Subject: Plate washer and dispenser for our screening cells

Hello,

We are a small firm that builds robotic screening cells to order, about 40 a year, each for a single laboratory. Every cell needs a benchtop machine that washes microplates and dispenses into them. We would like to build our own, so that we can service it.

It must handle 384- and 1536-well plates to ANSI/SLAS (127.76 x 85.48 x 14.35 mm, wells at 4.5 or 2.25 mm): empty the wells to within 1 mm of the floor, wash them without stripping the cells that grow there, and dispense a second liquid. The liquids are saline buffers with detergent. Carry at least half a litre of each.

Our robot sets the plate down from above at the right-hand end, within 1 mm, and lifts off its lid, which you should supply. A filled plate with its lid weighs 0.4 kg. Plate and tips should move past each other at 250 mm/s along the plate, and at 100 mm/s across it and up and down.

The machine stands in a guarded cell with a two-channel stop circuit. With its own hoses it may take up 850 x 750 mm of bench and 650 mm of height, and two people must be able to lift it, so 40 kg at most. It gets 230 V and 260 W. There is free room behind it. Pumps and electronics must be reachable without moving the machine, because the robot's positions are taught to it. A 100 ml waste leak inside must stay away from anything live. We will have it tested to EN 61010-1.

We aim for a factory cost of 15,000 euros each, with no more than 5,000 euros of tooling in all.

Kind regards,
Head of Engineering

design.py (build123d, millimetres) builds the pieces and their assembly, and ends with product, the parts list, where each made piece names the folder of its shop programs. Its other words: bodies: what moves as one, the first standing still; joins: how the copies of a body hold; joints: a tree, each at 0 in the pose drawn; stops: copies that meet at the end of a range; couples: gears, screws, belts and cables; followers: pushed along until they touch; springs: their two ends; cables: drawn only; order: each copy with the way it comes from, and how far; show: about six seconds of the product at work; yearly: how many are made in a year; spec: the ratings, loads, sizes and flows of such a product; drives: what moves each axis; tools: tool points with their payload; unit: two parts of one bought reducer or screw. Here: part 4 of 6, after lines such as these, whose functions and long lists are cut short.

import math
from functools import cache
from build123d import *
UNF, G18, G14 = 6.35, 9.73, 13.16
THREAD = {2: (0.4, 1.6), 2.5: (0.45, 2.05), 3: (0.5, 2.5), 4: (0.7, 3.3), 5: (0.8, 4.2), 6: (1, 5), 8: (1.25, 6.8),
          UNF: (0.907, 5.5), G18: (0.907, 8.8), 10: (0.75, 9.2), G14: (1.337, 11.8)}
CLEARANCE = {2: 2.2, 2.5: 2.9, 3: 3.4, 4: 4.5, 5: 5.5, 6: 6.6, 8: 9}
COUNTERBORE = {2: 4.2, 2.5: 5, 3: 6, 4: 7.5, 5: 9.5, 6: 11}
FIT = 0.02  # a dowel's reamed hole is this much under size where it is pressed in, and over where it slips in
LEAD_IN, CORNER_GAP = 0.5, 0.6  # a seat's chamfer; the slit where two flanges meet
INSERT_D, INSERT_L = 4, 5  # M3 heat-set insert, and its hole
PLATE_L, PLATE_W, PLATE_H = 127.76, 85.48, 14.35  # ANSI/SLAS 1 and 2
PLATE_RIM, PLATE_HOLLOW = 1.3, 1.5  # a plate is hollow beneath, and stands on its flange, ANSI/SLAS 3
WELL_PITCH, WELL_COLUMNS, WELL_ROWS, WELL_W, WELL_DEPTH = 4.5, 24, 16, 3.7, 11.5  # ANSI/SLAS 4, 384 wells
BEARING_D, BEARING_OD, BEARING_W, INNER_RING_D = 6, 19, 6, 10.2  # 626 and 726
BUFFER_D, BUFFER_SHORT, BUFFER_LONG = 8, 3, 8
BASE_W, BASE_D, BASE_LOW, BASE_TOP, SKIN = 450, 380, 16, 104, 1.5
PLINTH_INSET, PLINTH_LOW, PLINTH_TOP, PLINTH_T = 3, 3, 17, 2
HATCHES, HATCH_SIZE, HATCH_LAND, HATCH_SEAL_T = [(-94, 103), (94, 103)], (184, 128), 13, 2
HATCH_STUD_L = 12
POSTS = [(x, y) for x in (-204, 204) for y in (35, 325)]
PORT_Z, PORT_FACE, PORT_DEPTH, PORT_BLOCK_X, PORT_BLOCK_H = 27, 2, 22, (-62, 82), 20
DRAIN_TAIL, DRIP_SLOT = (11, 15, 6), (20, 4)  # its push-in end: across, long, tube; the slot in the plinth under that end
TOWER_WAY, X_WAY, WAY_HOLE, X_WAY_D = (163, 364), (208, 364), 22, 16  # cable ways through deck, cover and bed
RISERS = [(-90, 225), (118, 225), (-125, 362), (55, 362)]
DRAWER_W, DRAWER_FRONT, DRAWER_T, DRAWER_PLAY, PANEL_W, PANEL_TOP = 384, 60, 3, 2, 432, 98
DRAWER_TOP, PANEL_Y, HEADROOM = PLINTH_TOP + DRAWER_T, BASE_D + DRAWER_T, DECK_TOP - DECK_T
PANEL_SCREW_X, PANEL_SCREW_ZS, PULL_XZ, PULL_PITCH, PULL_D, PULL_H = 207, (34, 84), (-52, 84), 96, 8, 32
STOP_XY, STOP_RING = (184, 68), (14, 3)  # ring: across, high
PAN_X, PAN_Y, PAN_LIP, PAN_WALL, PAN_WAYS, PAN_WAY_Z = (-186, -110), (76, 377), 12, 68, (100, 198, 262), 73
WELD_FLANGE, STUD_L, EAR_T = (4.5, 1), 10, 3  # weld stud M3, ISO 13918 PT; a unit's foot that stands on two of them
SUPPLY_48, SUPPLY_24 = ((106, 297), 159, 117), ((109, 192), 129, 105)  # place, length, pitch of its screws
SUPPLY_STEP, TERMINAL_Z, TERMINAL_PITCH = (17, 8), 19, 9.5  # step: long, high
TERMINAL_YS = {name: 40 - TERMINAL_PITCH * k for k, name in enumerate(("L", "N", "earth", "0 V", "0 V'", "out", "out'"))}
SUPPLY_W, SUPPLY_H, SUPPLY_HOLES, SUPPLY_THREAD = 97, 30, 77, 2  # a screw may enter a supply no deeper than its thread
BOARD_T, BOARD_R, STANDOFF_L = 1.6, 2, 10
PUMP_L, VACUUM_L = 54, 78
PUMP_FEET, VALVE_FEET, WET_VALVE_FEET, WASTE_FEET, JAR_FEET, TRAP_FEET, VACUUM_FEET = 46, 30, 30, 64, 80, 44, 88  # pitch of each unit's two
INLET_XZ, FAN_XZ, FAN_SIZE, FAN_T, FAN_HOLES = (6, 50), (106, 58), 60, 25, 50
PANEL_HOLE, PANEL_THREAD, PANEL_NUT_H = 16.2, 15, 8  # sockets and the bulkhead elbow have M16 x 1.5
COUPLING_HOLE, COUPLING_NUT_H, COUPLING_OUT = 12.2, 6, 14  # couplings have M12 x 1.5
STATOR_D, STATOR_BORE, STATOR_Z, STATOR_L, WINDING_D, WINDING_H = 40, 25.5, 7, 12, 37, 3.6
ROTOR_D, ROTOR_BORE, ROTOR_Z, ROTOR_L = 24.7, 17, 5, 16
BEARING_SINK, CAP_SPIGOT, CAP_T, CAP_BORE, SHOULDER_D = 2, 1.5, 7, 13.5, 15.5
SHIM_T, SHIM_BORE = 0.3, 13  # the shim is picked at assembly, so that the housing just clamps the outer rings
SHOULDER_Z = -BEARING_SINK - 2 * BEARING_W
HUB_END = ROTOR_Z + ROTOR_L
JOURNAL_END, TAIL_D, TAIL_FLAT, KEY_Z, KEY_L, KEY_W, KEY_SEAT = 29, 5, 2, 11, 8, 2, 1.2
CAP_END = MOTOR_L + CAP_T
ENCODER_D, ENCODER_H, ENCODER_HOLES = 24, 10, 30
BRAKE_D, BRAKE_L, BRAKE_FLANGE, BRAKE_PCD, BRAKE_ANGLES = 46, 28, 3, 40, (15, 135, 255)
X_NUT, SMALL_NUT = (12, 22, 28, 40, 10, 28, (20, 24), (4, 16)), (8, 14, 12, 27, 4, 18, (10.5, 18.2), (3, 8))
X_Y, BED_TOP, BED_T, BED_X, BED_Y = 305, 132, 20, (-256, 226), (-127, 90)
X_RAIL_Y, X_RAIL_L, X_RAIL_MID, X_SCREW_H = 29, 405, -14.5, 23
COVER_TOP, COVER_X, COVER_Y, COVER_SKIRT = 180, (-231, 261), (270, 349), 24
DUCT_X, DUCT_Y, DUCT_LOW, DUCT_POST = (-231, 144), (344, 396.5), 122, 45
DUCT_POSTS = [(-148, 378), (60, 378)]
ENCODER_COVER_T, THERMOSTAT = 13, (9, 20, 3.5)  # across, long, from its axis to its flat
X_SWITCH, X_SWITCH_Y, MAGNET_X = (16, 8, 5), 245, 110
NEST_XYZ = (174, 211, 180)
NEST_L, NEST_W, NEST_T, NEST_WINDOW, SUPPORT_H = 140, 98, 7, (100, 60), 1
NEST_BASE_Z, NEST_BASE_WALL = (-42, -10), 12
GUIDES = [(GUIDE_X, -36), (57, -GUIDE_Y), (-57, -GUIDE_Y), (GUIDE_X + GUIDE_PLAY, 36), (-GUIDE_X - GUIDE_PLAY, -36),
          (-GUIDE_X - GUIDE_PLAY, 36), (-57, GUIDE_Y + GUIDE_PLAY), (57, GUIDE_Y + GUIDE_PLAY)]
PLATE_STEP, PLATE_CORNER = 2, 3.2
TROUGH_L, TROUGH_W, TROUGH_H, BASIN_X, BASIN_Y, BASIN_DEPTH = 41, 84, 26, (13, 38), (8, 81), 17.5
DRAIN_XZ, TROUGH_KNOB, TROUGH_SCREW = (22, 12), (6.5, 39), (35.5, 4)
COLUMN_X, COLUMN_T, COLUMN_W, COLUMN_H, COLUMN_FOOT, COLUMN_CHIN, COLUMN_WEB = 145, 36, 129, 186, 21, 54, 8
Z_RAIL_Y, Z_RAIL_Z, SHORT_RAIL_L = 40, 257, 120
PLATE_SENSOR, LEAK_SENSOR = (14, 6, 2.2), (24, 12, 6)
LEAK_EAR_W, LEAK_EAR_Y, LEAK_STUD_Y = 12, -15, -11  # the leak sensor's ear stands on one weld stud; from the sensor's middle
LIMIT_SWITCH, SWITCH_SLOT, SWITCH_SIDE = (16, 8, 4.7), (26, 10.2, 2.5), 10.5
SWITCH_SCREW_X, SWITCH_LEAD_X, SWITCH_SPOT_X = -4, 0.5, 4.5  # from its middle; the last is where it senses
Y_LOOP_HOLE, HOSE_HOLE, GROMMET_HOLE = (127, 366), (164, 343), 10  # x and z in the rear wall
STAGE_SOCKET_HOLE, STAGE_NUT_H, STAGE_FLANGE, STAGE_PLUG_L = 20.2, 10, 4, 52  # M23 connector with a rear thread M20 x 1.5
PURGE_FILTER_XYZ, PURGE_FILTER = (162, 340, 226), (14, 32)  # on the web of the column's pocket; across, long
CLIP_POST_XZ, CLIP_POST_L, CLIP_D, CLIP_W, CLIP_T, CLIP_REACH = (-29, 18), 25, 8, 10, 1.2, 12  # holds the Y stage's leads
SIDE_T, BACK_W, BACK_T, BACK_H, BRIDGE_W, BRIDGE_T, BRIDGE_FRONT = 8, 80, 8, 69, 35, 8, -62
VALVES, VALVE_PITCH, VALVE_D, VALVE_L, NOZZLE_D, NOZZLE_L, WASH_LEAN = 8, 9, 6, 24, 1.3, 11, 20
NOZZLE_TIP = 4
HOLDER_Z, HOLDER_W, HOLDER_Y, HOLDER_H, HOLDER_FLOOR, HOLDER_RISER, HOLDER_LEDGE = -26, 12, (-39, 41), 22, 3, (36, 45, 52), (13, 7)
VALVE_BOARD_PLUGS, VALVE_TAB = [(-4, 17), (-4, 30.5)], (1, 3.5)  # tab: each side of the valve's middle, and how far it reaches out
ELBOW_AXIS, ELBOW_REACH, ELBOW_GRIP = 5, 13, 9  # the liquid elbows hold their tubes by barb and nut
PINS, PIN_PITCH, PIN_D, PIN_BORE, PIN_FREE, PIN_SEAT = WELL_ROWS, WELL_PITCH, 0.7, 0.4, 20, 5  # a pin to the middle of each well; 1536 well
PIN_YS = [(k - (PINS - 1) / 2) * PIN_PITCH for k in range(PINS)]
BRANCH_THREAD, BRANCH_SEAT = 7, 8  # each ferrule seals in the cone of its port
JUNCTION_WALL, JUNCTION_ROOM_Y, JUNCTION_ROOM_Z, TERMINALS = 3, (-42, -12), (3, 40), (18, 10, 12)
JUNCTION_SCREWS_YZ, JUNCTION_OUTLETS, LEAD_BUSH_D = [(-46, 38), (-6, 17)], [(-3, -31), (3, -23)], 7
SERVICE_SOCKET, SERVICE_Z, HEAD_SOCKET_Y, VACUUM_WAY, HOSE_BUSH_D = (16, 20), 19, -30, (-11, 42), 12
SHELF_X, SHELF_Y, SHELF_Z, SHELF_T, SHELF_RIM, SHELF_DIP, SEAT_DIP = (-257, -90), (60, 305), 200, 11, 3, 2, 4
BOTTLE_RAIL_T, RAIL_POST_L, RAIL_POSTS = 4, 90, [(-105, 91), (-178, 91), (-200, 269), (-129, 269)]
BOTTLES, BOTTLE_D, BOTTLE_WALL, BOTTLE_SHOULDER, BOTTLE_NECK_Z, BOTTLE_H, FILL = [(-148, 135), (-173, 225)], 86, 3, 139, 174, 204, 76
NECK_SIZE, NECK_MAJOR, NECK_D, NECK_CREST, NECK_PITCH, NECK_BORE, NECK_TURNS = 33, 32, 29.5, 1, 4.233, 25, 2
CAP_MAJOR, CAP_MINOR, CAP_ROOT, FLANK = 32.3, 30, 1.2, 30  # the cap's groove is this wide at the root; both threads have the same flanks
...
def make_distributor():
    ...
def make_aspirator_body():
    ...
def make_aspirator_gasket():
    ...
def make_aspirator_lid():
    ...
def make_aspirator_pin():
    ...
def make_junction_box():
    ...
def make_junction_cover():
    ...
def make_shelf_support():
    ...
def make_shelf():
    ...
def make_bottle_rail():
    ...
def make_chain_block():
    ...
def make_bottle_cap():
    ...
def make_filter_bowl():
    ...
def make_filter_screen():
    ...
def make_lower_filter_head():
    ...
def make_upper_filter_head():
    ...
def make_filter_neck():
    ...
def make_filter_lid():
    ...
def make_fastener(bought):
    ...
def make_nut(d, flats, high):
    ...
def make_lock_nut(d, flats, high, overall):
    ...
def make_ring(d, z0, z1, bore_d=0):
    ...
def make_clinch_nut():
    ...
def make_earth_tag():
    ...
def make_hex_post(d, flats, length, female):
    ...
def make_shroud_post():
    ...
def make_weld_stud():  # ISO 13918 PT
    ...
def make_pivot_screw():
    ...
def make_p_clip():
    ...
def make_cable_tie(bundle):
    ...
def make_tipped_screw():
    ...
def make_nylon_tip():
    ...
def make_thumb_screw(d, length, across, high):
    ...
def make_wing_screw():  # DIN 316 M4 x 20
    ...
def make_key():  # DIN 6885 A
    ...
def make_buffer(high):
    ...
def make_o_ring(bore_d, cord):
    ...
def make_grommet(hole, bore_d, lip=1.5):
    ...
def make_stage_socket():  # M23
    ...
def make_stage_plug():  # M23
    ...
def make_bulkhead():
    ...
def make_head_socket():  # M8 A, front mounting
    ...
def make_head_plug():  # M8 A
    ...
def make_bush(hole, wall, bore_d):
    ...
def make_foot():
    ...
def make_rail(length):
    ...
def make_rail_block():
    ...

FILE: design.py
def make_ball_screw(axis):
    r, journal, far = NUT_SIZE[axis][0] / 2, BEARING_D / 2, SHOULDER_Z - THREAD_L[axis]
    with BuildPart() as screw:
        add(turned([(0, far - BEARING_W), (journal - 0.3, far - BEARING_W), (journal, far - BEARING_W + 0.3), (journal, far), (r, far), (r, SHOULDER_Z),
                    (journal, SHOULDER_Z), (journal, JOURNAL_END), (TAIL_D / 2, JOURNAL_END), (TAIL_D / 2, TAIL_END[axis]), (0, TAIL_END[axis])]))
        slots(Plane.YZ.offset(journal), [(0, KEY_Z)], KEY_L, KEY_W, KEY_SEAT, 90)
        pocket((TAIL_FLAT, TAIL_D), about(TAIL_D), (CAP_END, TAIL_END[axis]))
    return screw.part


@cache
def make_ball_nut(size):
    screw, body, body_l, flange, flange_t, flats, holes, (d, _) = size
    with BuildPart() as nut:
        Cylinder(flange / 2, flange_t, align=LOW)
        pad(about(flats), about(flange), (0, flange_t), mode=Mode.INTERSECT)
        add(turned([(0, 0), (body / 2, 0), (body / 2, 0.8 - body_l), (body / 2 - 0.8, -body_l), (0, -body_l)]))
        Hole(screw / 2)
        drill([Pos(x, y, flange_t) for x, y in grid(*holes)], CLEARANCE[d], flange_t, False)
    return nut.part


@cache
def make_outer_ring():
    with BuildPart() as ring:
        add(turned([(5.2, 0.3), (8, 0.3), (8, 0), (BEARING_OD / 2, 0), (BEARING_OD / 2, BEARING_W), (8, BEARING_W), (8, BEARING_W - 0.3), (5.2, BEARING_W - 0.3)]))
    return ring.part


@cache
def make_stator():
    coil = STATOR_BORE + 2.6
    with BuildPart() as stator:
        add(rod(STATOR_D, 0, STATOR_L, STATOR_BORE))
        add(rod(WINDING_D, -WINDING_H, STATOR_L + WINDING_H, coil))
        with Locations((0, 0, STATOR_L / 2)):
            with PolarLocations(STATOR_BORE / 2, 12):
                Box(2.4, 1.2, STATOR_L, mode=CUT)
    return stator.part


@cache
def make_rotor():
    with BuildPart() as rotor:
        add(rod(ROTOR_D, 0, ROTOR_L, ROTOR_BORE))
        with Locations((0, 0, ROTOR_L / 2)):
            with PolarLocations(ROTOR_D / 2, 4):  # four poles
                Box(4, 0.6, ROTOR_L, mode=CUT)
    return rotor.part


def tail_hole(z0, z1):
    """The D-shaped bore that fits a screw's tail."""
    with BuildSketch(Plane.XY.offset(z0)) as outline:
        Circle(TAIL_D / 2)
        with Locations((TAIL_FLAT, 0)):
            Rectangle(TAIL_D, TAIL_D, align=(Align.MIN, Align.CENTER), mode=CUT)
    extrude(outline.sketch, amount=z1 - z0, mode=CUT)


@cache
def make_encoder_case():
    with BuildPart() as case:
        with BuildSketch():
            SlotOverall(ENCODER_HOLES + 6, 6, rotation=90)
        extrude(amount=2)
        Cylinder(ENCODER_D / 2, ENCODER_H, align=LOW)
        add(rod(ENCODER_D - 3, 2, ENCODER_H - 1), mode=CUT)
        add(rod(TAIL_D + 2, 0, 2), mode=CUT)
        drill([Pos(0, x, 2) for x, _ in pair(ENCODER_HOLES)], CLEARANCE[2], 2, False)
    return case.part


@cache
def make_encoder_disc():
    with BuildPart() as disc:
        add(rod(8, 2.5, 7.5))
        add(rod(ENCODER_D - 4, 4.5, 5))
        tail_hole(0, ENCODER_H)
    return disc.part


def make_brake_body():
    holes = [Pos(*polar(BRAKE_PCD / 2, a), BRAKE_L) for a in BRAKE_ANGLES]
    with BuildPart() as body:
        add(rod(BRAKE_D, 0, BRAKE_L, 11.5))
        chamfer(body.edges().group_by(Axis.Z)[-1].sort_by(SortBy.RADIUS)[-1], LEAD_IN)
        add(rod(BRAKE_PCD - 6, BRAKE_FLANGE, BRAKE_FLANGE + 4.2), mode=CUT)
        drill(holes, CLEARANCE[3], BRAKE_L, False)
        drill(holes, 5.8, 3, False)
        drill([Pos(0, x, BRAKE_L) for x, _ in pair(ENCODER_HOLES)], 2, 6, False)
    return body.part


def make_brake_disc():
    with BuildPart() as disc:
        add(rod(BRAKE_PCD - 7, BRAKE_FLANGE + 0.1, BRAKE_FLANGE + 4.1))
        add(rod(10.5, BRAKE_FLANGE + 0.1, BRAKE_FLANGE + 8))
        tail_hole(0, BRAKE_L)
    return disc.part


@cache
def make_switch(size, screwed=False):
    with BuildPart() as switch:
        pad(about(size[0]), about(size[1]), (0, size[2]), 1)
        if screwed:
            with Locations((SWITCH_SCREW_X, 0, size[2])):
                CounterBoreHole(CLEARANCE[2.5] / 2, COUNTERBORE[2.5] / 2, 2.5)
    return switch.part


def make_thermostat():
    d, length, flat = THERMOSTAT
    with BuildPart() as thermostat:
        Cylinder(d / 2, length)
        pocket(about(d), (flat, d), about(length))
    return thermostat.part


# ---------------------------------------------------------------- bought: inside the base
PUMP_H, VALVE_H, JAR_H, TRAP_H, FOOT_THREAD = 34, 30, 42, 38, 6
# Push-in ports: place, and the tube's outer diameter
PUMP_TOPS, VACUUM_TOPS = ((18, -6, 6), (18, 6, 6)), ((-26, -6, 6), (-26, 6, 6))  # inlet, outlet
SUCTION_TOPS = ((-5, -6, 6), (5, 6, 6))
VENT_TOPS = ((-5, 6, 6), (5, -6, 6), (5, 6, 6))  # pump, bottle, exhaust
JAR_TOPS = ((-19, 0, 6), (0, -22, 6), (13, 16, 6), (20, -8, 6))  # trough, aspirator, dip tube, air
TRAP_TOPS = ((-9, 0, 6), (9, 0, 6), (0, 10, 4))  # inlet, outlet, sensor


def unit_base(feet, width, tops, height, wet):
    """A bought unit's foot and the collets of its ports. The foot is tapped, or, in the wet pan and on the vent valves, has ears for two studs."""
    high = EAR_T if wet else FOOT_THREAD
    pad(about(feet + 8), about(width), (0, high), 3)
    for x, y, tube in tops:
        put(rod(tube + 3, 0, COLLAR_L, tube + 0.1), [Pos(x, y, height)])
    drill([facing((x, y, 0), DOWN) for x, y in pair(feet)], WELD_FLANGE[0] + 0.5 if wet else 3, high, False)


@cache
def make_pump(length, feet, width, tops, wet=False):
    with BuildPart() as pump:
        side = 1 if tops[0][0] > 0 else -1
        pad(sorted((side * 6, side * length / 2)), about(width), (EAR_T if wet else FOOT_THREAD, PUMP_H), 3)
        put(rod(width - 6, 0, length / 2 + 4), [facing((side * 6, 0, width / 2 + 1), (-side, 0, 0))])
        unit_base(feet, width, tops, PUMP_H, wet)
    return pump.part


@cache
def make_solenoid_valve(feet, tops, wet=False):
    with BuildPart() as valve:
        pad(about(20), about(22), (EAR_T if wet else FOOT_THREAD, VALVE_H), 2)
        unit_base(feet, 22, tops, VALVE_H, wet)
    return valve.part


def make_jar(d, feet, tops, height):
    with BuildPart() as jar:
        Cylinder(d / 2 - 1, height, align=LOW)
        add(rod(d, height - 10, height))
        unit_base(feet, 12, tops, height, True)
        add(rod(d - 6, 5, height - 3), mode=CUT)
        drill([Pos(x, y, height) for x, y, _ in tops], 3.5, 3, False)
    return jar.part


def make_leak_sensor():
    with BuildPart() as sensor:
        pad(about(LEAK_SENSOR[0]), about(LEAK_SENSOR[1]), (0, LEAK_SENSOR[2]), 1)
        pad(about(LEAK_EAR_W), (LEAK_EAR_Y, 0), (0, EAR_T), 3)
        drill([facing((0, LEAK_STUD_Y, 0), DOWN)], WELD_FLANGE[0] + 0.5, EAR_T, False)
    return sensor.part


def make_pull():
    r, bend = PULL_D / 2, PULL_D + 2
    with BuildPart() as pull:
        with BuildLine(Plane.XZ):
            FilletPolyline(*[(x * PULL_PITCH / 2, z) for x, z in ((-1, 0), (-1, PULL_H - r), (1, PULL_H - r), (1, 0))], radius=bend)
        with BuildSketch():
            with Locations(pair(PULL_PITCH)[0]):
                Circle(r)
        sweep()
        drill([facing((x, y, 0), DOWN) for x, y in pair(PULL_PITCH)], 4, 10, False)
    return pull.part


def make_supply(size):
    _, length, pitch = size
    step, ys = (-length / 2, SUPPLY_STEP[0] - length / 2), TERMINAL_YS.values()
    with BuildPart() as supply:
        Box(length, SUPPLY_W, SUPPLY_H, align=LOW)
        pocket(step, about(SUPPLY_W - 4), (SUPPLY_STEP[1], SUPPLY_H))
        # the barrier strip under its clip-on cover, entered from the end
        pad((step[0] + 1, step[1]), (min(ys) - 5.5, max(ys) + 5.5), (SUPPLY_STEP[1], TERMINAL_Z + 7))
        for y in ys:
            pocket((step[0], step[1] - 3), about(TERMINAL_PITCH - 1.3, y), (TERMINAL_Z - 2, TERMINAL_Z + 6))
        slots(Plane.XY.offset(SUPPLY_H), [(x, 0) for x in range(-35, 56, 10)], 70, 4, 1, 90)
        drill([facing((x, y, 0), DOWN) for x, y in grid(pitch, SUPPLY_HOLES)], 3, SUPPLY_THREAD + 1, False)
    return supply.part


def make_mains_inlet():  # IEC 60320 C14
    with BuildPart() as inlet:
        pad(about(31), about(51.5), (0, 3), 2)
        pad(about(50), about(12), (0, 3), 5)
        pad(about(27), about(47), (-24, 0), 2.5)
        pocket(about(24), (-21.5, -5.5), (-14, 3), 2)
        pad(about(20), (8, 21), (3, 6), 1)  # rocker
        clearance(INLET_SCREWS, INLET_AT)
    return inlet.part


def make_fan():
    with BuildPart() as fan:
        pad(about(FAN_SIZE), about(FAN_SIZE), (0, FAN_T), 4)
        Hole(FAN_SIZE / 2 - 1.5)
        add(rod(29, 0, FAN_T - 2))
        pad(about(FAN_SIZE - 1), about(3), (0, 2.4))
        put(Box(14, 16, 1.2, mode=Mode.PRIVATE), [Rot(Z=k * 360 / 7) * Pos(20, 0, FAN_T / 2) * Rot(X=50) for k in range(7)])
        drill([Pos(x, y, FAN_T) for x, y in grid(FAN_HOLES, FAN_HOLES)], 4.3, FAN_T, False)
    return fan.part


@cache
def make_panel_socket():  # M12
    with BuildPart() as socket:
        add(turned([(2, -PANEL_THREAD), (8, -PANEL_THREAD), (8, 0), (10, 0), (10, 4), (6, 4), (6, -5), (2, -5)]))
    return socket.part


@cache
def make_cord_plug():  # M12
    with BuildPart() as plug:
        add(turned([(0, -8.5), (6, -8.5), (6, 0), (7.5, 0), (7.5, 12), (6.5, 12), (6.5, 26), (4, CORD_PLUG_L), (0, CORD_PLUG_L)]))
    return plug.part


@cache
def make_coupling():
    with BuildPart() as coupling:
        hexagon(16, 0, 4)
        add(rod(12, -PANEL_THREAD, COUPLING_OUT))
        Hole(2)
        drill([Pos(0, 0, COUPLING_OUT), facing((0, 0, -PANEL_THREAD), DOWN)], 6.1, 12, False)
    return coupling.part


# ---------------------------------------------------------------- bought: fluid parts
@cache
def make_fitting(name):
    thread, thread_l, flats, body, axis, reach, tube = FITTINGS[name]
    passage, reach = min(0.55 * thread, tube - 1.5), reach - COLLAR_L * (name in COLLARED)
    with BuildPart() as fitting:
        add(rod(thread, -thread_l, 0))
        hexagon(flats, 0, TALL_HEX_H if name in TALL_HEX else HEX_H)
        outlet = fitting_axis(name)
        if axis:
            add(rod(min(body, flats) - 2, HEX_H, axis))
            if name == BANJO:
                (across, high), top = BANJO_HEAD, axis + body / 2 + 0.5
                add(rod(body + 0.5, HEX_H + 2, top))
                add(turned([(0, top), (across / 2, top), (across / 2, top + high - LEAD_IN), (across / 2 - LEAD_IN, top + high), (0, top + high)]))
                for x, y in ((6, 1.2), (1.2, 6)):  # cross recess
                    pocket(about(x), about(y), (top + high / 2, top + high))
            else:
                with Locations((0, 0, axis)):
                    Sphere(body / 2 - 0.5)
        put(turned([(0, 0.01 if axis else 4), (body / 2 - 1, 0.01 if axis else 4), (body / 2 - 1, reach / 3), (body / 2, reach / 3 + 1),
                    (body / 2, reach - 1), (body / 2 - 1, reach), (0, reach)]), [outlet])
        add(rod(passage, -thread_l, axis + 1 or reach), mode=CUT)
        put(rod(passage - 0.2, 0, reach), [outlet], CUT)
        put(rod(tube + 0.1, reach / 2, reach), [outlet], CUT)
        put(rod(tube + 2, reach - 4, reach), [outlet], CUT)
    return fitting.part


def make_drain_elbow():
    across, length, tube = DRAIN_TAIL
    with BuildPart() as elbow:
        add(make_fitting("Drain elbow"))
        add(turned([(tube / 2 - 1, -PORT_DEPTH), (across / 2, -PORT_DEPTH), (across / 2, -PORT_DEPTH - length), (tube / 2 + 0.05, -PORT_DEPTH - length),
                    (tube / 2 + 0.05, -PORT_DEPTH - 2), (tube / 2 - 1, -PORT_DEPTH - 2)]))
    return elbow.part


def fitting_axis(name):
    """Where the tube's axis lies in a push-in fitting."""
    axis = FITTINGS[name][4]
    return facing((0, 0, axis), RIGHT) if axis else HERE


def make_collar(name):
    _, _, _, body, _, reach, tube = FITTINGS[name]
    with BuildPart() as collar:
        put(rod(body - 2, reach - COLLAR_L, reach, tube + 0.1), [fitting_axis(name)])
        put(rod(tube + 2, reach - COLLAR_L - 4, reach, tube + 0.1), [fitting_axis(name)])
    return collar.part


def make_tee():
    with BuildPart() as tee:
        add(rod(5, -4, 0))
        hexagon(8, 0, 4)
        with BuildSketch(Plane.XY.offset(4)):
            SlotOverall(2 * TEE_PITCH, TEE_PITCH)
        extrude(amount=TEE_H - 4)
        drill([Pos(x, 0, TEE_H) for x, _ in pair(TEE_PITCH)], AIR_D + 0.1, TEE_H - 6, False)
        pocket(about(TEE_PITCH), about(2), (5, 7))
        add(rod(2.5, -4, 6), mode=CUT)
    return tee.part


@cache
def make_tube_nut(thread, thread_l, across, high, tube):
    """A tube adapter with a captive seal under its shoulder; a plug, if it takes no tube."""
    with BuildPart() as nut:
        add(turned([(0, -thread_l), (thread / 2, -thread_l), (thread / 2, 0), (across / 2, 0), (across / 2, high - LEAD_IN), (across / 2 - LEAD_IN, high), (0, high)]))
        if tube:
            drill([Pos(0, 0, high)], tube + 0.1, high - 1, False)
            add(rod(thread / 2, -thread_l, 2), mode=CUT)
    return nut.part


def barb(bore_d):
    """It points down from a collar 1 high, and has the passage's wall at 0.6 inside the tube's bore."""
    r = bore_d / 2
    return turned([(r - 0.6, 0), (r + 0.4, 0), (r + 0.4, -1), (r, -1), (r, 3 - BARB_L), (r + BARB_GRIP / 2, 3 - BARB_L), (r - 0.2, -BARB_L), (r - 0.6, -BARB_L)])


@cache
def make_dip_nut():
    with BuildPart() as nut:
        add(make_tube_nut(*DIP_NUT))
        put(barb(DIP_BORE), [Pos(0, 0, -DIP_NUT[1])])
    return nut.part


def make_twin_nut():
    with BuildPart() as nut:
        add(make_tube_nut(*TWIN_NUT))
        add(rod(DIP_BORE, -TWIN_NUT[1], 4), mode=CUT)
        for at, bore_d in zip(TWIN_BARBS, (DIP_BORE, AIR_BORE)):
            put(barb(bore_d), [at * Rot(X=180)])
            put(rod(bore_d - 1.3, -8, BARB_L), [at], CUT)
    return nut.part


def make_check_valve():
    across, length = CHECK_VALVE
    with BuildPart() as valve:
        add(rod(across, 0, length, AIR_BORE - 1.2))
        chamfer(valve.edges().filter_by(GeomType.CIRCLE).group_by(SortBy.RADIUS)[-1], 1)
        put(barb(AIR_BORE), [HERE, facing((0, 0, length), DOWN)])
    return valve.part


@cache
def make_frit():
    with BuildPart() as frit:
        add(rod(FRIT_D, -FRIT_L, 0))
        add(rod(DIP_BORE - 1.2, 2 - FRIT_L, 0), mode=CUT)
        put(barb(DIP_BORE), [Pos(0, 0, -1) * Rot(X=180)])
    return frit.part


@cache
def make_branch_nut():
    """Its head stands clear of the port, and its ferrule bears in the port's cone."""
    thread, thread_l, across, high, _ = BRANCH_NUT
    core, nose = THREAD[thread][1] / 2, 1.1
    with BuildPart() as nut:
        add(turned([(0.5, -BRANCH_SEAT - 0.6 * (core - 0.5)), (nose, -BRANCH_SEAT - 0.6 * (core - nose)), (nose, -thread_l), (thread / 2, -thread_l), (thread / 2, LEAD_IN),
                    (across / 2, LEAD_IN), (across / 2, high - LEAD_IN), (across / 2 - LEAD_IN, high), (0.5, high)]))
        drill([Pos(0, 0, high)], BRANCH_D + 0.1, high + thread_l, False)
    return nut.part


@cache
def make_liquid_elbow():
    with BuildPart() as elbow:
        top, out = 2 * ELBOW_AXIS, facing((0, 0, ELBOW_AXIS), RIGHT)
        add(turned([(0, -8), (UNF / 2, -8), (UNF / 2, 0), (4, 0), (4, top - 1), (3, top), (0, top)]))
        put(turned([(0, 0), (3.2, 0), (3.2, 6), (4, 6), (4, ELBOW_REACH - LEAD_IN), (4 - LEAD_IN, ELBOW_REACH), (0, ELBOW_REACH)]), [out])
        add(rod(3, -8, ELBOW_AXIS + 1), mode=CUT)
        put(rod(2.8, 0, ELBOW_REACH), [out], CUT)
        put(rod(TUBE_D + 0.1, ELBOW_REACH - ELBOW_GRIP, ELBOW_REACH), [out], CUT)
    return elbow.part


@cache
def make_valve(lean):
    bend, tab_z = NOZZLE_TIP - NOZZLE_L, HOLDER_H - HOLDER_FLOOR + BOARD_T
    with BuildPart() as valve:
        add(turned([(0, 0), (VALVE_D / 2, 0), (VALVE_D / 2, VALVE_L - 1), (VALVE_D / 2 - 1, VALVE_L), (0.6, VALVE_L), (0.6, VALVE_L + 4), (0, VALVE_L + 4)]))
        add(rod(NOZZLE_D, bend, 0))
        tip = [Pos(0, 0, bend) * Rot(Y=-lean)]
        put(rod(NOZZLE_D - 0.3, -NOZZLE_TIP, 0.3), tip)
        for y in (-VALVE_TAB[0], VALVE_TAB[0]):  # the coil's two solder tabs
            pad((-VALVE_D / 2 - VALVE_TAB[1], -2), about(0.6, y), (tab_z, tab_z + 0.3))
        add(rod(0.5, bend - 0.2, VALVE_L + 4), mode=CUT)
        put(rod(0.2, -NOZZLE_TIP, 0), tip, CUT)
    return valve.part


def make_service_socket():
    with BuildPart() as socket:
        pad(about(SERVICE_SOCKET[0] - 0.1), (-3, 8), about(SERVICE_SOCKET[1] - 0.1), 2.6, "y")
        pad(about(SERVICE_SOCKET[0] + 2), (-3, 0), about(SERVICE_SOCKET[1] + 2), 1, "y")
        drill([facing((x, -3, 3.5 * k), FRONT) for x in (-2, 2) for k in range(-2, 3)], 1.5, 5, False)
    return socket.part


@cache
def make_cock():
    with BuildPart() as cock:
        add(turned([(0, -4), (2.5, -4), (2.5, 0), (3.5, 0), (3.5, 2), (2.5, 2), (2.5, 8), (0, 8)]))
        put(rod(7, -3, 10), [facing((0, 0, 8), RIGHT)])
        put(turned([(0, 0), (1.3, 0), (1.3, 40), (2, 42), (2, 50), (0, 50)]), [facing((6, 0, 8), REAR)])
        add(rod(2, -4, 6), mode=CUT)
    return cock.part


def bottle_outline(inset):
    r, neck = BOTTLE_D / 2 - inset, NECK_BORE / 2 if inset else NECK_D / 2
    with BuildSketch(Plane.XZ) as outline:
        corners = [(r, inset), (r, BOTTLE_SHOULDER), (neck, BOTTLE_NECK_Z)]
        Polygon((0, inset), *corners, (neck, BOTTLE_H), (0, BOTTLE_H), align=None)
        for corner, radius in zip(corners, (10 - inset, 32 - inset, 10 + inset)):
            fillet(outline.vertices().sort_by_distance((*corner, 0))[0], radius)
    return outline.sketch


@cache
def make_bottle():
    with BuildPart() as bottle:
        revolve(bottle_outline(0), Axis.Z)
        add(rod(NECK_SIZE + 9, BOTTLE_H - 23, BOTTLE_H - 19))  # neck bead
        play = CAP_ROOT - NECK_CREST + (CAP_MAJOR - NECK_MAJOR) * math.tan(math.radians(FLANK))  # the seal lifts the cap until the lower flanks bear
        helix_turns(NECK_D - 0.4, NECK_MAJOR, NECK_CREST, BOTTLE_H + SEAL_SQUEEZED - CAP_ROOM + NECK_PITCH - play / 2 + FIT, NECK_TURNS, Mode.ADD)
        revolve(bottle_outline(BOTTLE_WALL), Axis.Z, mode=CUT)
    return bottle.part


@cache
def make_reagent():
    with BuildPart() as reagent:
        revolve(bottle_outline(BOTTLE_WALL), Axis.Z)
        add(rod(BOTTLE_D, FILL, BOTTLE_H), mode=CUT)
        drill([p * Pos(0, 0, FILL - CAP_H) for p in CAP_PORTS[:2]], FRIT_D + 0.2, FILL - BOTTLE_WALL - 1, False)
    return reagent.part


def make_inline_filter():
    with BuildPart() as body:
        add(turned([(3.05, 0), (6, 0), (6, 4), (7.5, 5), (7.5, 12), (8.5, 12), (8.5, 15), (7, 15), (7, 18), (8.5, 18), (8.5, 21), (7.5, 21), (7.5, 26),
                    (7.5, 49), (7, 50), (7, 57), (3.05, 57)]))
        hexagon(16, 27, 48)
        add(rod(6.1, 0, 57), mode=CUT)
    return body.part


def make_purge_filter():
    d, length = PURGE_FILTER
    with BuildPart() as body:
        add(turned([(2.05, 0), (4.5, 0), (4.5, 8), (d / 2, 10), (d / 2, length - 10), (4.5, length - 8), (4.5, length), (2.05, length)]))
        pad((d / 2 - 2, PURGE_FILTER_XYZ[0] - COLUMN_X - COLUMN_WEB), about(d), (10, length - 10))  # foot
    return body.part


def make_union():
    with BuildPart() as union:
        put(rod(16, COLLAR_L, 20), [Pos(x, 0, 0) for x in (0, UNION_PITCH)])
        put(turned([(0, 14), (13, 14), (15, 16), (15, 28), (10, 33), (10, UNION_L - COLLAR_L), (0, UNION_L - COLLAR_L)]), [Pos(6, 0, 0)])
        (across, hole, length), eye = UNION_EYE, [facing((UNION_EYE_XZ[0], 0, UNION_EYE_XZ[1]), FRONT)]
        put(rod(across, *about(length)), eye)
        put(rod(hole, *about(2 * length)), eye, CUT)
        for tube, at in UNION_PORTS.items():
            drill([at], tube + 0.1, 23, False)
            drill([at], tube + 2, 4, False)
    return union.part


def make_union_collar(tube):
    with BuildPart() as collar:
        add(rod(UNION_COLLAR_D[tube], 0, COLLAR_L, tube + 0.1))
        add(rod(tube + 2, -4, 0, tube + 0.1))
    return collar.part


@cache
def chain_frames():
    """Each pivot of the chain, from its lower end: x along the chain, y across it."""
    path = Edge.make_spline([Vector(p) for p in CHAIN_PATH], [Vector(LEFT), Vector(RIGHT)])
    frames = []
    for k in range(CHAIN_LINKS + 1):
        way = path.tangent_at(k / CHAIN_LINKS)
        frames.append(Plane(path.position_at(k / CHAIN_LINKS), x_dir=way, z_dir=way.cross(Vector(REAR))))
    return frames


def make_chain():
    frames = chain_frames()
    with BuildPart() as chain:
        for k, (a, b) in enumerate(zip(frames, frames[1:])):
            run = b.origin - a.origin
            width = CHAIN_W - 2.4 * (k % 2)
            with BuildPart(mode=Mode.PRIVATE) as link:
                with BuildSketch(Plane.XZ):
                    SlotCenterToCenter(run.length, CHAIN_H - 0.6 * (k % 2))
                extrude(amount=width / 2, both=True)
                pocket(about(3 * run.length), about(width - 5), about(CHAIN_H))
                for z in (CHAIN_H / 2 - 1.5, 1.5 - CHAIN_H / 2)[:1 + (k < CHAIN_LINKS - 6)]:  # cross bars; the tubes leave the last links below
                    pad(about(7), about(width - 2), about(2, z))
                for s in (-1, 1):  # pivots
                    drill([facing((x, s * width / 2, 0), (0, s, 0)) for x, _ in pair(run.length) if not k % 2], 6, 0.8, False)
            put(link.part, [CHAIN_AT.inverse() * Plane((a.origin + b.origin) / 2, x_dir=run, z_dir=run.cross(Vector(REAR))).location])
        # end brackets
        pad((-16, 0), (CHAIN_W / 2 - 1, -CHAIN_PATH[0][1]), (4, 10))
        pad((-16, 0), (CHAIN_W / 2, -CHAIN_PATH[0][1]), (4, 17.5))
        x, y, z = (CHAIN_AT.inverse() * CHAIN_BLOCK_AT).position
        pad((x - 12, x + 12), about(CHAIN_W - 2, CHAIN_PATH[-1][1] - CHAIN_PATH[0][1]), (z - 3, z))
        pocket((x, x + 30), (y, y + 60), (z, z + 30))
        clearance(CHAIN_FOOT_SCREW, CHAIN_AT)
        clearance(CHAIN_HEAD_SCREWS, CHAIN_AT)
    return chain.part


def make_microplate():
    floor = PLATE_H - WELL_DEPTH
    rim = RectangleRounded(PLATE_L - 2 * PLATE_STEP, PLATE_W - 2 * PLATE_STEP, 3).wire()
    wells = [at * Wire.make_rect(WELL_W, WELL_W) for at in GridLocations(WELL_PITCH, WELL_PITCH, WELL_COLUMNS, WELL_ROWS)]
    walls = Pos(0, 0, floor) * Face(rim, wells)
    with BuildPart() as plate:
        pad(about(PLATE_L), about(PLATE_W), (0, floor), PLATE_CORNER)
        pocket(about(PLATE_L - 2 * PLATE_RIM), about(PLATE_W - 2 * PLATE_RIM), (0, PLATE_HOLLOW), 2)
        extrude(walls, amount=WELL_DEPTH, dir=UP, clean=False)
    return plate.part

# ---------------------------------------------------------------- assembly
def places(name):
    return Set.every[name]["places"]


if __name__ == "__main__":
    assembly = Compound(children=[
        # base
        COVER_AT * make_base_cover(),  # Base cover-1
        *[at * Pos(0, 0, HATCH_SEAL_T) * make_base_hatch() for at in HATCH_AT],  # Base hatch
        *[at * make_hatch_gasket() for at in HATCH_AT],  # Hatch gasket
        PLINTH_AT * make_plinth(),  # Plinth-1
        DECK_AT * make_deck(),  # Deck-1
        *[Pos(*xy, PLINTH_TOP) * make_post() for xy in POSTS],  # Post
        *[Pos(*xy, PLINTH_TOP - PLINTH_T) * make_foot() for xy in POSTS],  # Foot
        *[Pos(*xy, BASE_TOP) * make_riser() for xy in RISERS],  # Riser
        PORT_BLOCK_AT * make_port_block(),  # Port block-1
        PLINTH_AT * make_drawer(),  # Drawer-1
        PULL_AT * make_pull(),  # Drawer handle-1
        *[at * make_runner() for at in RUNNER_AT],  # Runner
        *[at * make_drawer_guide() for at in KEEPER_AT],  # Drawer guide
        *[at * make_ring(4, 0, 12) for at in STOP_AT],  # Stop stud
        *[at * make_ring(STOP_RING[0], DRAWER_T, DRAWER_T + STOP_RING[1], 4.3) for at in STOP_AT],  # Stop ring
        PAN_AT * make_wet_pan(),  # Wet pan-1
        PAN_END_AT[0] * make_pan_front(),  # Pan front-1
        PAN_END_AT[1] * make_pan_rear(),  # Pan rear-1
        *[at * make_weld_stud() for at in WELD_STUD_AT],  # Weld stud
        *[at * make_ring(3, -SKIN, HATCH_STUD_L - SKIN) for at in HATCH_STUD_AT],  # Hatch stud
        *[at * make_ring(3, 0, STUD_L) for at in PAN_STUD_AT],  # Pan stud
        *[at * make_ring(3, 0, 12) for at in VENT_STUD_AT],  # Vent stud
        *[at * make_ring(4.2, 0, PANEL_Y - PAN_Y[1], 3) for at in PAN_STANDOFF_AT],  # Pan standoff
        *[at * make_ring(7, 0, 0.5, 3.2) for at in STUD_WASHER_AT + SERVICE_WASHER_AT],  # Washer M3
        *[at * Pos(0, 0, 0.5) * make_lock_nut(3, 5.5, 2.4, 4) for at in STUD_WASHER_AT + SERVICE_WASHER_AT],  # Lock nut M3
        SHROUD_AT * make_mains_shroud(),  # Mains shroud-1
        *[at * make_shroud_post() for at in SHROUD_POST_AT],  # Shroud post
        CONTROL_AT * make_control_board(),  # Control board-1
        *[at * make_servo_board() for at in SERVO_AT.values()],  # Servo board
        *[at * make_ring(4.2, 0, STANDOFF_L, 3) for at in STANDOFF_AT],  # Standoff
        SUPPLY_AT[0] * make_supply(SUPPLY_48),  # Motor supply-1
        SUPPLY_AT[1] * make_supply(SUPPLY_24),  # Control supply-1
        *[at * make_pump(PUMP_L, PUMP_FEET, 26, PUMP_TOPS) for at in AIR_PUMP_AT],  # Air pump
        WASTE_PUMP_AT * make_pump(PUMP_L, WASTE_FEET, 26, PUMP_TOPS, True),  # Waste pump-1
        *[at * make_solenoid_valve(VALVE_FEET, VENT_TOPS, True) for at in VENT_AT],  # Vent valve
        *[at * make_solenoid_valve(WET_VALVE_FEET, SUCTION_TOPS, True) for at in SUCTION_AT],  # Suction valve
        VACUUM_AT * make_pump(VACUUM_L, VACUUM_FEET, 40, VACUUM_TOPS, True),  # Vacuum pump-1
        JAR_AT * make_jar(70, JAR_FEET, JAR_TOPS, JAR_H),  # Waste jar-1
        TRAP_AT * make_jar(34, TRAP_FEET, TRAP_TOPS, TRAP_H),  # Trap-1
        LEAK_AT * make_leak_sensor(),  # Leak sensor-1
        *[at * make_grommet(WAY_HOLE, WAY_HOLE - 3) for at in [Pos(*TOWER_WAY, BASE_TOP), Pos(*X_WAY, BASE_TOP), *PAN_WAY_AT]],  # Base grommet
        INLET_AT * make_mains_inlet(),  # Mains inlet-1
        FAN_AT * make_fan(),  # Fan-1
        SOCKET_AT["host"] * make_panel_socket(),  # Signal socket-1
        PLUG_AT["host"] * make_cord_plug(),  # Host plug-1
        SOCKET_AT["stop"] * make_panel_socket(),  # Stop socket-1
        PLUG_AT["stop"] * make_cord_plug(),  # Stop plug-1
        *[at * make_coupling() for at in COUPLING_AT.values()],  # Waste coupling
        *[at * Pos(0, 0, -DRAWER_T - COUPLING_NUT_H) * make_nut(12, 18, COUPLING_NUT_H) for at in COUPLING_AT.values()],  # Coupling nut
        BULKHEAD_AT * make_bulkhead(),  # Bulkhead elbow-1
        *[at * make_nut(16, 24, PANEL_NUT_H) for at in PANEL_NUT_AT],  # Panel nut
        *[at * make_clinch_nut() for at in DRAWER_CLINCH_AT + COVER_CLINCH_AT],  # Clinch nut
        *[at * make_ring(4, 0, 12) for at in EARTH_AT],  # Earth stud
        *[at * make_earth_tag() for at in EARTH_TAG_AT],  # Earth tag
        *[at * make_ring(8, 0.8, 1.3, 4.3) for at in EARTH_TAG_AT],  # Lock washer
        *[at * Pos(0, 0, 1.3) * make_nut(4, 7, 3.2) for at in EARTH_TAG_AT],  # Nut M4
        *[at * make_ring(9, 0, 0.8, 4.3) for at in FAN_WASHER_AT],  # Washer M4
        *[at * make_lock_nut(4, 7, 3.2, 5) for at in LOCK_NUT_AT],  # Lock nut M4
        # drives, in the order X, Y, Z
        *[at * make_motor_housing() for at in DRIVE_AT.values()],  # Motor housing
        *[at * make_motor_cap() for at in CAP_AT.values()],  # Motor cap
        *[at * make_rotor_hub() for at in DRIVE_AT.values()],  # Rotor hub
        *[at * Pos(0, 0, STATOR_Z) * make_stator() for at in DRIVE_AT.values()],  # Stator
        *[at * Pos(0, 0, ROTOR_Z) * make_rotor() for at in DRIVE_AT.values()],  # Rotor
        *[at * facing((BEARING_D / 2 - KEY_SEAT, 0, KEY_Z), RIGHT, UP) * make_key() for at in DRIVE_AT.values()],  # Key
        *[at * Pos(0, 0, HUB_END) * make_lock_nut(BEARING_D, 10, 5.2, 7) for at in DRIVE_AT.values()],  # Hub nut
        *[at * Pos(0, 0, -BEARING_SINK) * make_ring(BEARING_OD, 0, SHIM_T, SHIM_BORE) for at in DRIVE_AT.values()],  # Shim
        *[at * make_ring(INNER_RING_D, 0, BEARING_W, BEARING_D) for at in PAIR_AT],  # Thrust inner ring
        *[at * make_outer_ring() for at in PAIR_AT],  # Thrust outer ring
        *[at * make_ring(INNER_RING_D, 0, BEARING_W, BEARING_D) for at in IDLER_AT],  # Idler inner ring
        *[at * make_outer_ring() for at in IDLER_AT],  # Idler outer ring
        *[at * make_encoder_case() for at in ENCODER_AT.values()],  # Encoder
        *[at * make_encoder_disc() for at in ENCODER_AT.values()],  # Encoder disc
        BRAKE_AT * make_brake_body(),  # Brake-1
        BRAKE_AT * make_brake_disc(),  # Brake disc-1
        DRIVE_AT["X"] * make_ball_screw("X"),  # X ball screw-1
        DRIVE_AT["Y"] * make_ball_screw("Y"),  # Y ball screw-1
        DRIVE_AT["Z"] * make_ball_screw("Z"),  # Z ball screw-1
        NUT_AT["X"] * make_ball_nut(X_NUT),  # X ball nut-1
        NUT_AT["Y"] * make_ball_nut(SMALL_NUT),  # Y ball nut-1
        NUT_AT["Z"] * make_ball_nut(SMALL_NUT),  # Z ball nut-1
        *[at * make_rail(X_RAIL_L) for at in X_RAIL_AT],  # Long rail
        *[at * make_rail_block() for at in X_BLOCK_AT],  # Long rail block
        *[at * make_rail(SHORT_RAIL_L) for at in [Y_RAIL_AT, *Z_RAIL_AT]],  # Short rail
        *[at * make_rail_block() for at in [Y_BLOCK_AT, *Z_BLOCK_AT]],  # Short rail block
        *[at * make_buffer(BUFFER_SHORT) for at in SHORT_BUFFER_AT],  # Short buffer
        *[at * make_buffer(BUFFER_LONG) for at in LONG_BUFFER_AT],  # Long buffer
        *[at * make_switch(X_SWITCH, True) for at in X_SWITCH_AT],  # Hall switch
        *[at * make_switch(LIMIT_SWITCH, True) for at in Y_SWITCH_AT + Z_SWITCH_AT],  # Limit switch
        # X stage
        BED_AT * make_bed(),  # Bed-1
        X_MOTOR_BLOCK_AT * make_x_motor_block(),  # X motor block-1
        X_IDLER_AT * make_x_idler_block(),  # X idler block-1
        SADDLE_AT * make_saddle(),  # Saddle-1
        X_COVER_AT * make_x_cover(),  # X cover-1
        DUCT_AT * make_duct_cover(),  # Duct cover-1
        *[Pos(*xy, BED_TOP) * make_hex_post(3, 5.5, DUCT_POST, True) for xy in DUCT_POSTS],  # Duct post
        *[Pos(*xy, COVER_TOP - SKIN) * make_thumb_screw(3, 8, 9, 11) for xy in DUCT_POSTS],  # Duct thumb screw
        END_HOUSING_AT * make_end_housing(),  # End housing-1
        ENCODER_AT["X"] * make_encoder_cover(),  # Encoder cover-1
        THERMOSTAT_AT * make_thermostat(),  # Thermostat-1
        # nest and trough
        NEST_AT * make_nest_base(),  # Nest base-1
        NEST_AT * make_nest(),  # Nest-1
        *[NEST_AT * Pos(*xy, -SUPPORT_H) * make_guide_pin() for xy in GUIDES],  # Guide pin
        PUSHER_AT * make_pusher(),  # Pusher-1
        PUSHER_AT * make_pivot_screw(),  # Pivot screw-1
        SPRING_AT * make_nest_spring(),  # Nest spring-1
        RELEASE_AT * make_release_cam(),  # Release cam-1
        Pos(MAGNET_X, X_SWITCH_Y, NEST_XYZ[2] + NEST_BASE_Z[0]) * make_ring(4, 0, 2),  # Magnet-1
        NEST_AT * make_microplate(),  # Microplate-1
        NEST_AT * Pos(0, 0, PLATE_H) * make_plate_lid(),  # Plate lid-1
        TROUGH_AT * make_trough(),  # Trough-1
        TROUGH_AT * Pos(*TROUGH_KNOB, TROUGH_H) * make_thumb_screw(4, 32, 12, 12),  # Trough thumb screw-1
        # tower
        COLUMN_AT * make_column(),  # Column-1
        HEAD_PLATE_AT * make_z_head_plate(),  # Z head plate-1
        FOOT_BLOCK_AT * make_z_foot_block(),  # Z foot block-1
        Z_CARRIAGE_AT * make_z_carriage(),  # Z carriage-1
        STAGE_COVER_AT * make_stage_cover(),  # Stage cover-1
        GUSSET_AT * make_gusset_cover(),  # Gusset cover-1

        *[at * make_grommet(GROMMET_HOLE, 7) for at in [*GROMMET_AT, HOSE_GROMMET_AT, *SHROUD_WAY_AT]],  # Grommet
        STAGE_SOCKET_AT * make_stage_socket(),  # Stage socket-1
        STAGE_SOCKET_AT * Pos(0, 0, -SKIN - STAGE_NUT_H) * make_nut(20, 30, STAGE_NUT_H),  # Stage socket nut-1
        STAGE_PLUG_AT * make_stage_plug(),  # Stage plug-1
        PURGE_FILTER_AT * make_purge_filter(),  # Purge filter-1
        *[at * make_cable_tie(5) for at in TIE_AT],  # Cable tie
        # Y stage
        Y_AT * make_y_body(),  # Y body-1
        Y_AT * make_y_end_plate(),  # Y end plate-1
        Y_CARRIAGE_AT * make_y_carriage(),  # Y carriage-1
        Y_COVER_AT * make_y_cover(),  # Y cover-1
        TAB_AT * make_brass_tab(),  # Brass tab-1
        CLIP_POST_AT * make_hex_post(4, 7, CLIP_POST_L, True),  # Clip post-1
        CLIP_AT * make_p_clip(),  # P-clip-1
        # heads: wash, then dispense
        HEADS_AT * make_side_plate(),  # Side plate-1
        HEADS_AT * make_back_plate(),  # Back plate-1
        BRIDGE_AT * make_bridge(),  # Bridge-1
        *[at * make_valve_holder() for at in HOLDER_AT],  # Valve holder
        *[at * make_valve_board() for at in VALVE_BOARD_AT],  # Valve board
        *[at * make_valve(WASH_LEAN) for at in WASH_VALVE_AT],  # Wash valve
        *[at * make_valve(0) for at in DISPENSE_VALVE_AT],  # Dispense valve
        MANIFOLD_AT * make_wash_manifold(),  # Wash manifold-1
        *[MANIFOLD_AT * at * make_liquid_elbow() for at in MANIFOLD_PORTS],  # Liquid elbow
        MANIFOLD_AT * PLUG_PORT * make_tube_nut(*PORT_PLUG),  # Port plug-1
        PURGE_NUT_AT * make_tube_nut(*PURGE_NUT),  # Purge valve-1
        *[at * make_manifold_stub() for at in STUB_AT],  # Manifold stub
        DISTRIBUTOR_AT * make_distributor(),  # Distributor-1
        TWIN_NUT_AT * make_twin_nut(),  # Twin nut-1
        TAIL_AT * make_ring(AIR_D, 0, TAIL_L, AIR_BORE),  # Purge tail-1
        CHECK_VALVE_AT * make_check_valve(),  # Check valve-1
        *[DISTRIBUTOR_AT * at * make_branch_nut() for at in BRANCHES],  # Branch nut
        TUBE_POST_AT * make_hex_post(3, 5.5, 30, False),  # Tube post-1
        ASPIRATOR_AT * make_aspirator_body(),  # Aspirator body-1
        *[at * make_ring(INSERT_D, -INSERT_L, 0, 3) for at in INSERT_AT],  # Insert M3
        GASKET_AT * make_aspirator_gasket(),  # Aspirator gasket-1
        ASPIRATOR_LID_AT * make_aspirator_lid(),  # Aspirator lid-1
        *[ASPIRATOR_AT * Pos(0, y, -PIN_FREE) * make_aspirator_pin() for y in PIN_YS],  # Aspirator pin
        VACUUM_NUT_AT * make_tube_nut(*VACUUM_NUT),  # Vacuum nut-1
        JUNCTION_AT * make_junction_box(),  # Junction box-1
        TERMINALS_AT * make_switch(TERMINALS),  # Terminal block-1
        JUNCTION_AT * make_junction_cover(),  # Junction cover-1
        HEAD_SOCKET_AT * make_head_socket(),  # Head socket-1
        HEAD_PLUG_AT * make_head_plug(),  # Head plug-1
        HEADS_AT * facing((VACUUM_WAY[0], BACK_T, VACUUM_WAY[1]), REAR) * make_bush(HOSE_BUSH_D, BACK_T, 8),  # Hose bush-1
        *[JUNCTION_AT * Pos(*xy, JUNCTION_ROOM_Z[0]) * make_bush(LEAD_BUSH_D, JUNCTION_ROOM_Z[0], 5) for xy in JUNCTION_OUTLETS],  # Lead bush
        SERVICE_AT * make_service_socket(),  # Service socket-1
        SERVICE_SCREW_AT * make_thumb_screw(3, 5, 9, 4),  # Socket thumb screw-1
        PLATE_SENSOR_AT * make_switch(PLATE_SENSOR),  # Plate sensor-1
        # shelf
        SUPPORT_AT * make_shelf_support(),  # Shelf support-1
        SHELF_AT * make_shelf(),  # Shelf-1
        *[at * make_hex_post(4, 7, RAIL_POST_L, True) for at in RAIL_POST_AT],  # Rail post
        BOTTLE_RAIL_AT * make_bottle_rail(),  # Bottle rail-1
        CHAIN_BLOCK_AT * make_chain_block(),  # Chain block-1
        CHAIN_AT * make_chain(),  # Chain-1
        *[at * make_bottle() for at in BOTTLE_AT],  # Bottle
        *[at * make_reagent() for at in BOTTLE_AT],  # Reagent
        *[at * make_bottle_cap() for at in BOTTLE_CAP_AT],  # Bottle cap
        *[at * Pos(0, 0, BOTTLE_H - (SEAL_T - SEAL_SQUEEZED) / 2) * make_ring(NECK_SIZE, 0, SEAL_T, NECK_BORE) for at in BOTTLE_AT],  # Cap seal
        *[at * make_ring(TUBE_D, -DIP_L, 0, DIP_BORE) for at in DIP_AT],  # Dip tube
        *[at * Pos(0, 0, -DIP_L) * make_frit() for at in DIP_AT],  # Inlet frit
        *[at * make_dip_nut() for at in DIP_NUT_AT],  # Dip nut
        *[at * make_tube_nut(*AIR_NUT) for at in AIR_NUT_AT],  # Air nut
        *[at * make_filter_bowl() for at in (LOWER_BOWL_AT, UPPER_BOWL_AT)],  # Filter bowl
        LOWER_HEAD_AT * make_lower_filter_head(),  # Lower filter head-1
        UPPER_HEAD_AT * make_upper_filter_head(),  # Upper filter head-1
        NECK_AT * make_filter_neck(),  # Filter neck-1
        UPPER_BOWL_AT * Pos(0, 0, 8) * make_fastener("ROD M5x35"),  # Neck stud-1
        STACK_LID_AT * make_filter_lid(),  # Filter lid-1
        *[at * make_wing_screw() for at in WING_AT],  # Wing screw
        *[at * make_cock() for at in COCK_AT],  # Vent cock
        *[at * make_ring(MEMBRANE_D, 0, MEMBRANE_T) for at in MEMBRANE_AT],  # Membrane
        *[at * make_filter_screen() for at in SCREEN_AT],  # Filter screen
        *[at * Pos(0, 0, MEMBRANE_T + SCREEN_T + RING_ROOM / 2) * make_o_ring(44, RING_CORD) for at in MEMBRANE_AT],  # Bowl ring
        STACK_LID_AT * Pos(0, 0, RING_ROOM / 2) * make_o_ring(8, RING_CORD),  # Lid ring-1
        Pos(*DISC_XY, SHELF_Z + SHELF_T - SHELF_DIP) * make_ring(MEMBRANE_D, 0, 2.5),  # Spare membranes-1
        # fittings
        FITTING_AT["Trough elbow"][0] * make_fitting("Trough elbow"),  # Trough elbow-1
        FITTING_AT["Drain elbow"][0] * make_drain_elbow(),  # Drain elbow-1
        FITTING_AT["Air elbow"][0] * make_fitting("Air elbow"),  # Air elbow-1
        FITTING_AT["Tap elbow"][0] * make_fitting("Tap elbow"),  # Tap elbow-1
        FITTING_AT["Break elbow"][0] * make_fitting("Break elbow"),  # Break elbow-1
        FITTING_AT["Shelf elbow"][0] * make_fitting("Shelf elbow"),  # Shelf elbow-1
        FITTING_AT["Trough elbow"][0] * make_collar("Trough elbow"),  # Trough elbow collar-1
        FITTING_AT["Drain elbow"][0] * make_collar("Drain elbow"),  # Drain elbow collar-1
        FITTING_AT["Air elbow"][0] * make_collar("Air elbow"),  # Air elbow collar-1
        FITTING_AT["Tap elbow"][0] * make_collar("Tap elbow"),  # Tap elbow collar-1
        *[at * make_fitting("Elbow M5x4") for at in FITTING_AT["Elbow M5x4"]],  # Elbow M5x4
        *[at * make_fitting("Elbow M5x6") for at in FITTING_AT["Elbow M5x6"]],  # Elbow M5x6
        *[at * make_fitting("Fitting M5x4") for at in FITTING_AT["Fitting M5x4"]],  # Fitting M5x4
        FITTING_AT["Shelf fitting"][0] * make_fitting("Shelf fitting"),  # Shelf fitting-1
        TEE_AT * make_tee(),  # Y fitting-1
        FILTER_AT * make_inline_filter(),  # Inline filter-1
        UNION_AT * make_union(),  # Union-1
        UNION_AT * UNION_PORTS[6] * make_union_collar(6),  # Union collar 6-1
        UNION_AT * UNION_PORTS[8] * make_union_collar(8),  # Union collar 8-1
        UNION_AT * UNION_PORTS[10] * make_union_collar(10),  # Union collar 10-1
        # screws and dowels
        *[at * make_tipped_screw() for at in places("Tipped set screw")],  # Tipped set screw
        *[at * make_nylon_tip() for at in places("Nylon tip")],  # Nylon tip
        *[at * make_fastener("ISO7380 M2.5x6") for at in places("Button screw M2.5x6")],  # Button screw M2.5x6
        *[at * make_fastener("ISO7380 M2.5x8") for at in places("Button screw M2.5x8")],  # Button screw M2.5x8
        *[at * make_fastener("ISO7380 M3x4") for at in places("Button screw M3x4")],  # Button screw M3x4
        *[at * make_fastener("ISO7380 M3x6") for at in places("Button screw M3x6")],  # Button screw M3x6
        *[at * make_fastener("ISO7380 M3x8") for at in places("Button screw M3x8")],  # Button screw M3x8
        *[at * make_fastener("ISO7380 M3x10") for at in places("Button screw M3x10")],  # Button screw M3x10
        *[at * make_fastener("ISO7380 M3x16") for at in places("Button screw M3x16")],  # Button screw M3x16
        *[at * make_fastener("ISO7380 M4x8") for at in places("Button screw M4x8")],  # Button screw M4x8
        *[at * make_fastener("ISO7380 M4x10") for at in places("Button screw M4x10")],  # Button screw M4x10
        *[at * make_fastener("ISO7380 M4x35") for at in places("Button screw M4x35")],  # Button screw M4x35
        *[at * make_fastener("ISO7380 M5x16") for at in places("Button screw M5x16")],  # Button screw M5x16
        *[at * make_fastener("ISO7380 M5x40") for at in places("Button screw M5x40")],  # Button screw M5x40
        *[at * make_fastener("ISO4762 M2x6") for at in places("Cap screw M2x6")],  # Cap screw M2x6
        *[at * make_fastener("ISO4762 M2x16") for at in places("Cap screw M2x16")],  # Cap screw M2x16
        *[at * make_fastener("ISO4762 M2.5x6") for at in places("Cap screw M2.5x6")],  # Cap screw M2.5x6
        *[at * make_fastener("ISO4762 M3x8") for at in places("Cap screw M3x8")],  # Cap screw M3x8
        *[at * make_fastener("ISO4762 M3x10") for at in places("Cap screw M3x10")],  # Cap screw M3x10
        *[at * make_fastener("ISO4762 M3x12") for at in places("Cap screw M3x12")],  # Cap screw M3x12
        *[at * make_fastener("ISO4762 M3x14") for at in places("Cap screw M3x14")],  # Cap screw M3x14
        *[at * make_fastener("ISO4762 M3x16") for at in places("Cap screw M3x16")],  # Cap screw M3x16
        *[at * make_fastener("ISO4762 M3x20") for at in places("Cap screw M3x20")],  # Cap screw M3x20
        *[at * make_fastener("ISO4762 M3x25") for at in places("Cap screw M3x25")],  # Cap screw M3x25
        *[at * make_fastener("ISO4762 M3x30") for at in places("Cap screw M3x30")],  # Cap screw M3x30
        *[at * make_fastener("ISO4762 M3x40") for at in places("Cap screw M3x40")],  # Cap screw M3x40
        *[at * make_fastener("ISO4762 M4x12") for at in places("Cap screw M4x12")],  # Cap screw M4x12
        *[at * make_fastener("ISO4762 M4x16") for at in places("Cap screw M4x16")],  # Cap screw M4x16
        *[at * make_fastener("ISO4762 M4x20") for at in places("Cap screw M4x20")],  # Cap screw M4x20
        *[at * make_fastener("ISO4762 M5x16") for at in places("Cap screw M5x16")],  # Cap screw M5x16
        *[at * make_fastener("ISO4762 M5x20") for at in places("Cap screw M5x20")],  # Cap screw M5x20
        *[at * make_fastener("ISO4762 M6x25") for at in places("Cap screw M6x25")],  # Cap screw M6x25
        *[at * make_fastener("ISO10642 M3x5") for at in places("Countersunk screw M3x5")],  # Countersunk screw M3x5
        *[at * make_fastener("ISO10642 M3x8") for at in places("Countersunk screw M3x8")],  # Countersunk screw M3x8
        *[at * make_fastener("ISO10642 M6x16") for at in places("Countersunk screw M6x16")],  # Countersunk screw M6x16
        *[at * make_fastener("ISO10642 M6x25") for at in places("Countersunk screw M6x25")],  # Countersunk screw M6x25
        *[at * make_fastener("ISO2338 3x6") for at in places("Dowel 3x6")],  # Dowel 3x6
        *[at * make_fastener("ISO2338 3x8") for at in places("Dowel 3x8")],  # Dowel 3x8
        *[at * make_fastener("ISO2338 4x10") for at in places("Dowel 4x10")],  # Dowel 4x10
        *[at * make_fastener("ISO4026 M4x8") for at in places("Set screw M4x8")],  # Set screw M4x8
    ])


# ---------------------------------------------------------------- product
ALUMINIUM, SHEET_ALUMINIUM, STAINLESS, ACETAL = "aluminium 6061-T6", "aluminium 5052-H32", "stainless steel 304", "acetal (POM)"
BLACK, SILVER, CHAMPAGNE, BRUSHED = "#17171a anodised aluminium", "aluminium", "#cdbfae anodised aluminium", "stainless steel"
BEIGE, WHITE, TEAL, NUDE = "#c9b08e plastic", "#e9e4dc plastic", "#2fa89a plastic", "#dcb8a0 plastic"
POWDER = "#1b1b1e paint"
AXES = {"X": 1, "Y": 2, "Z": 3}
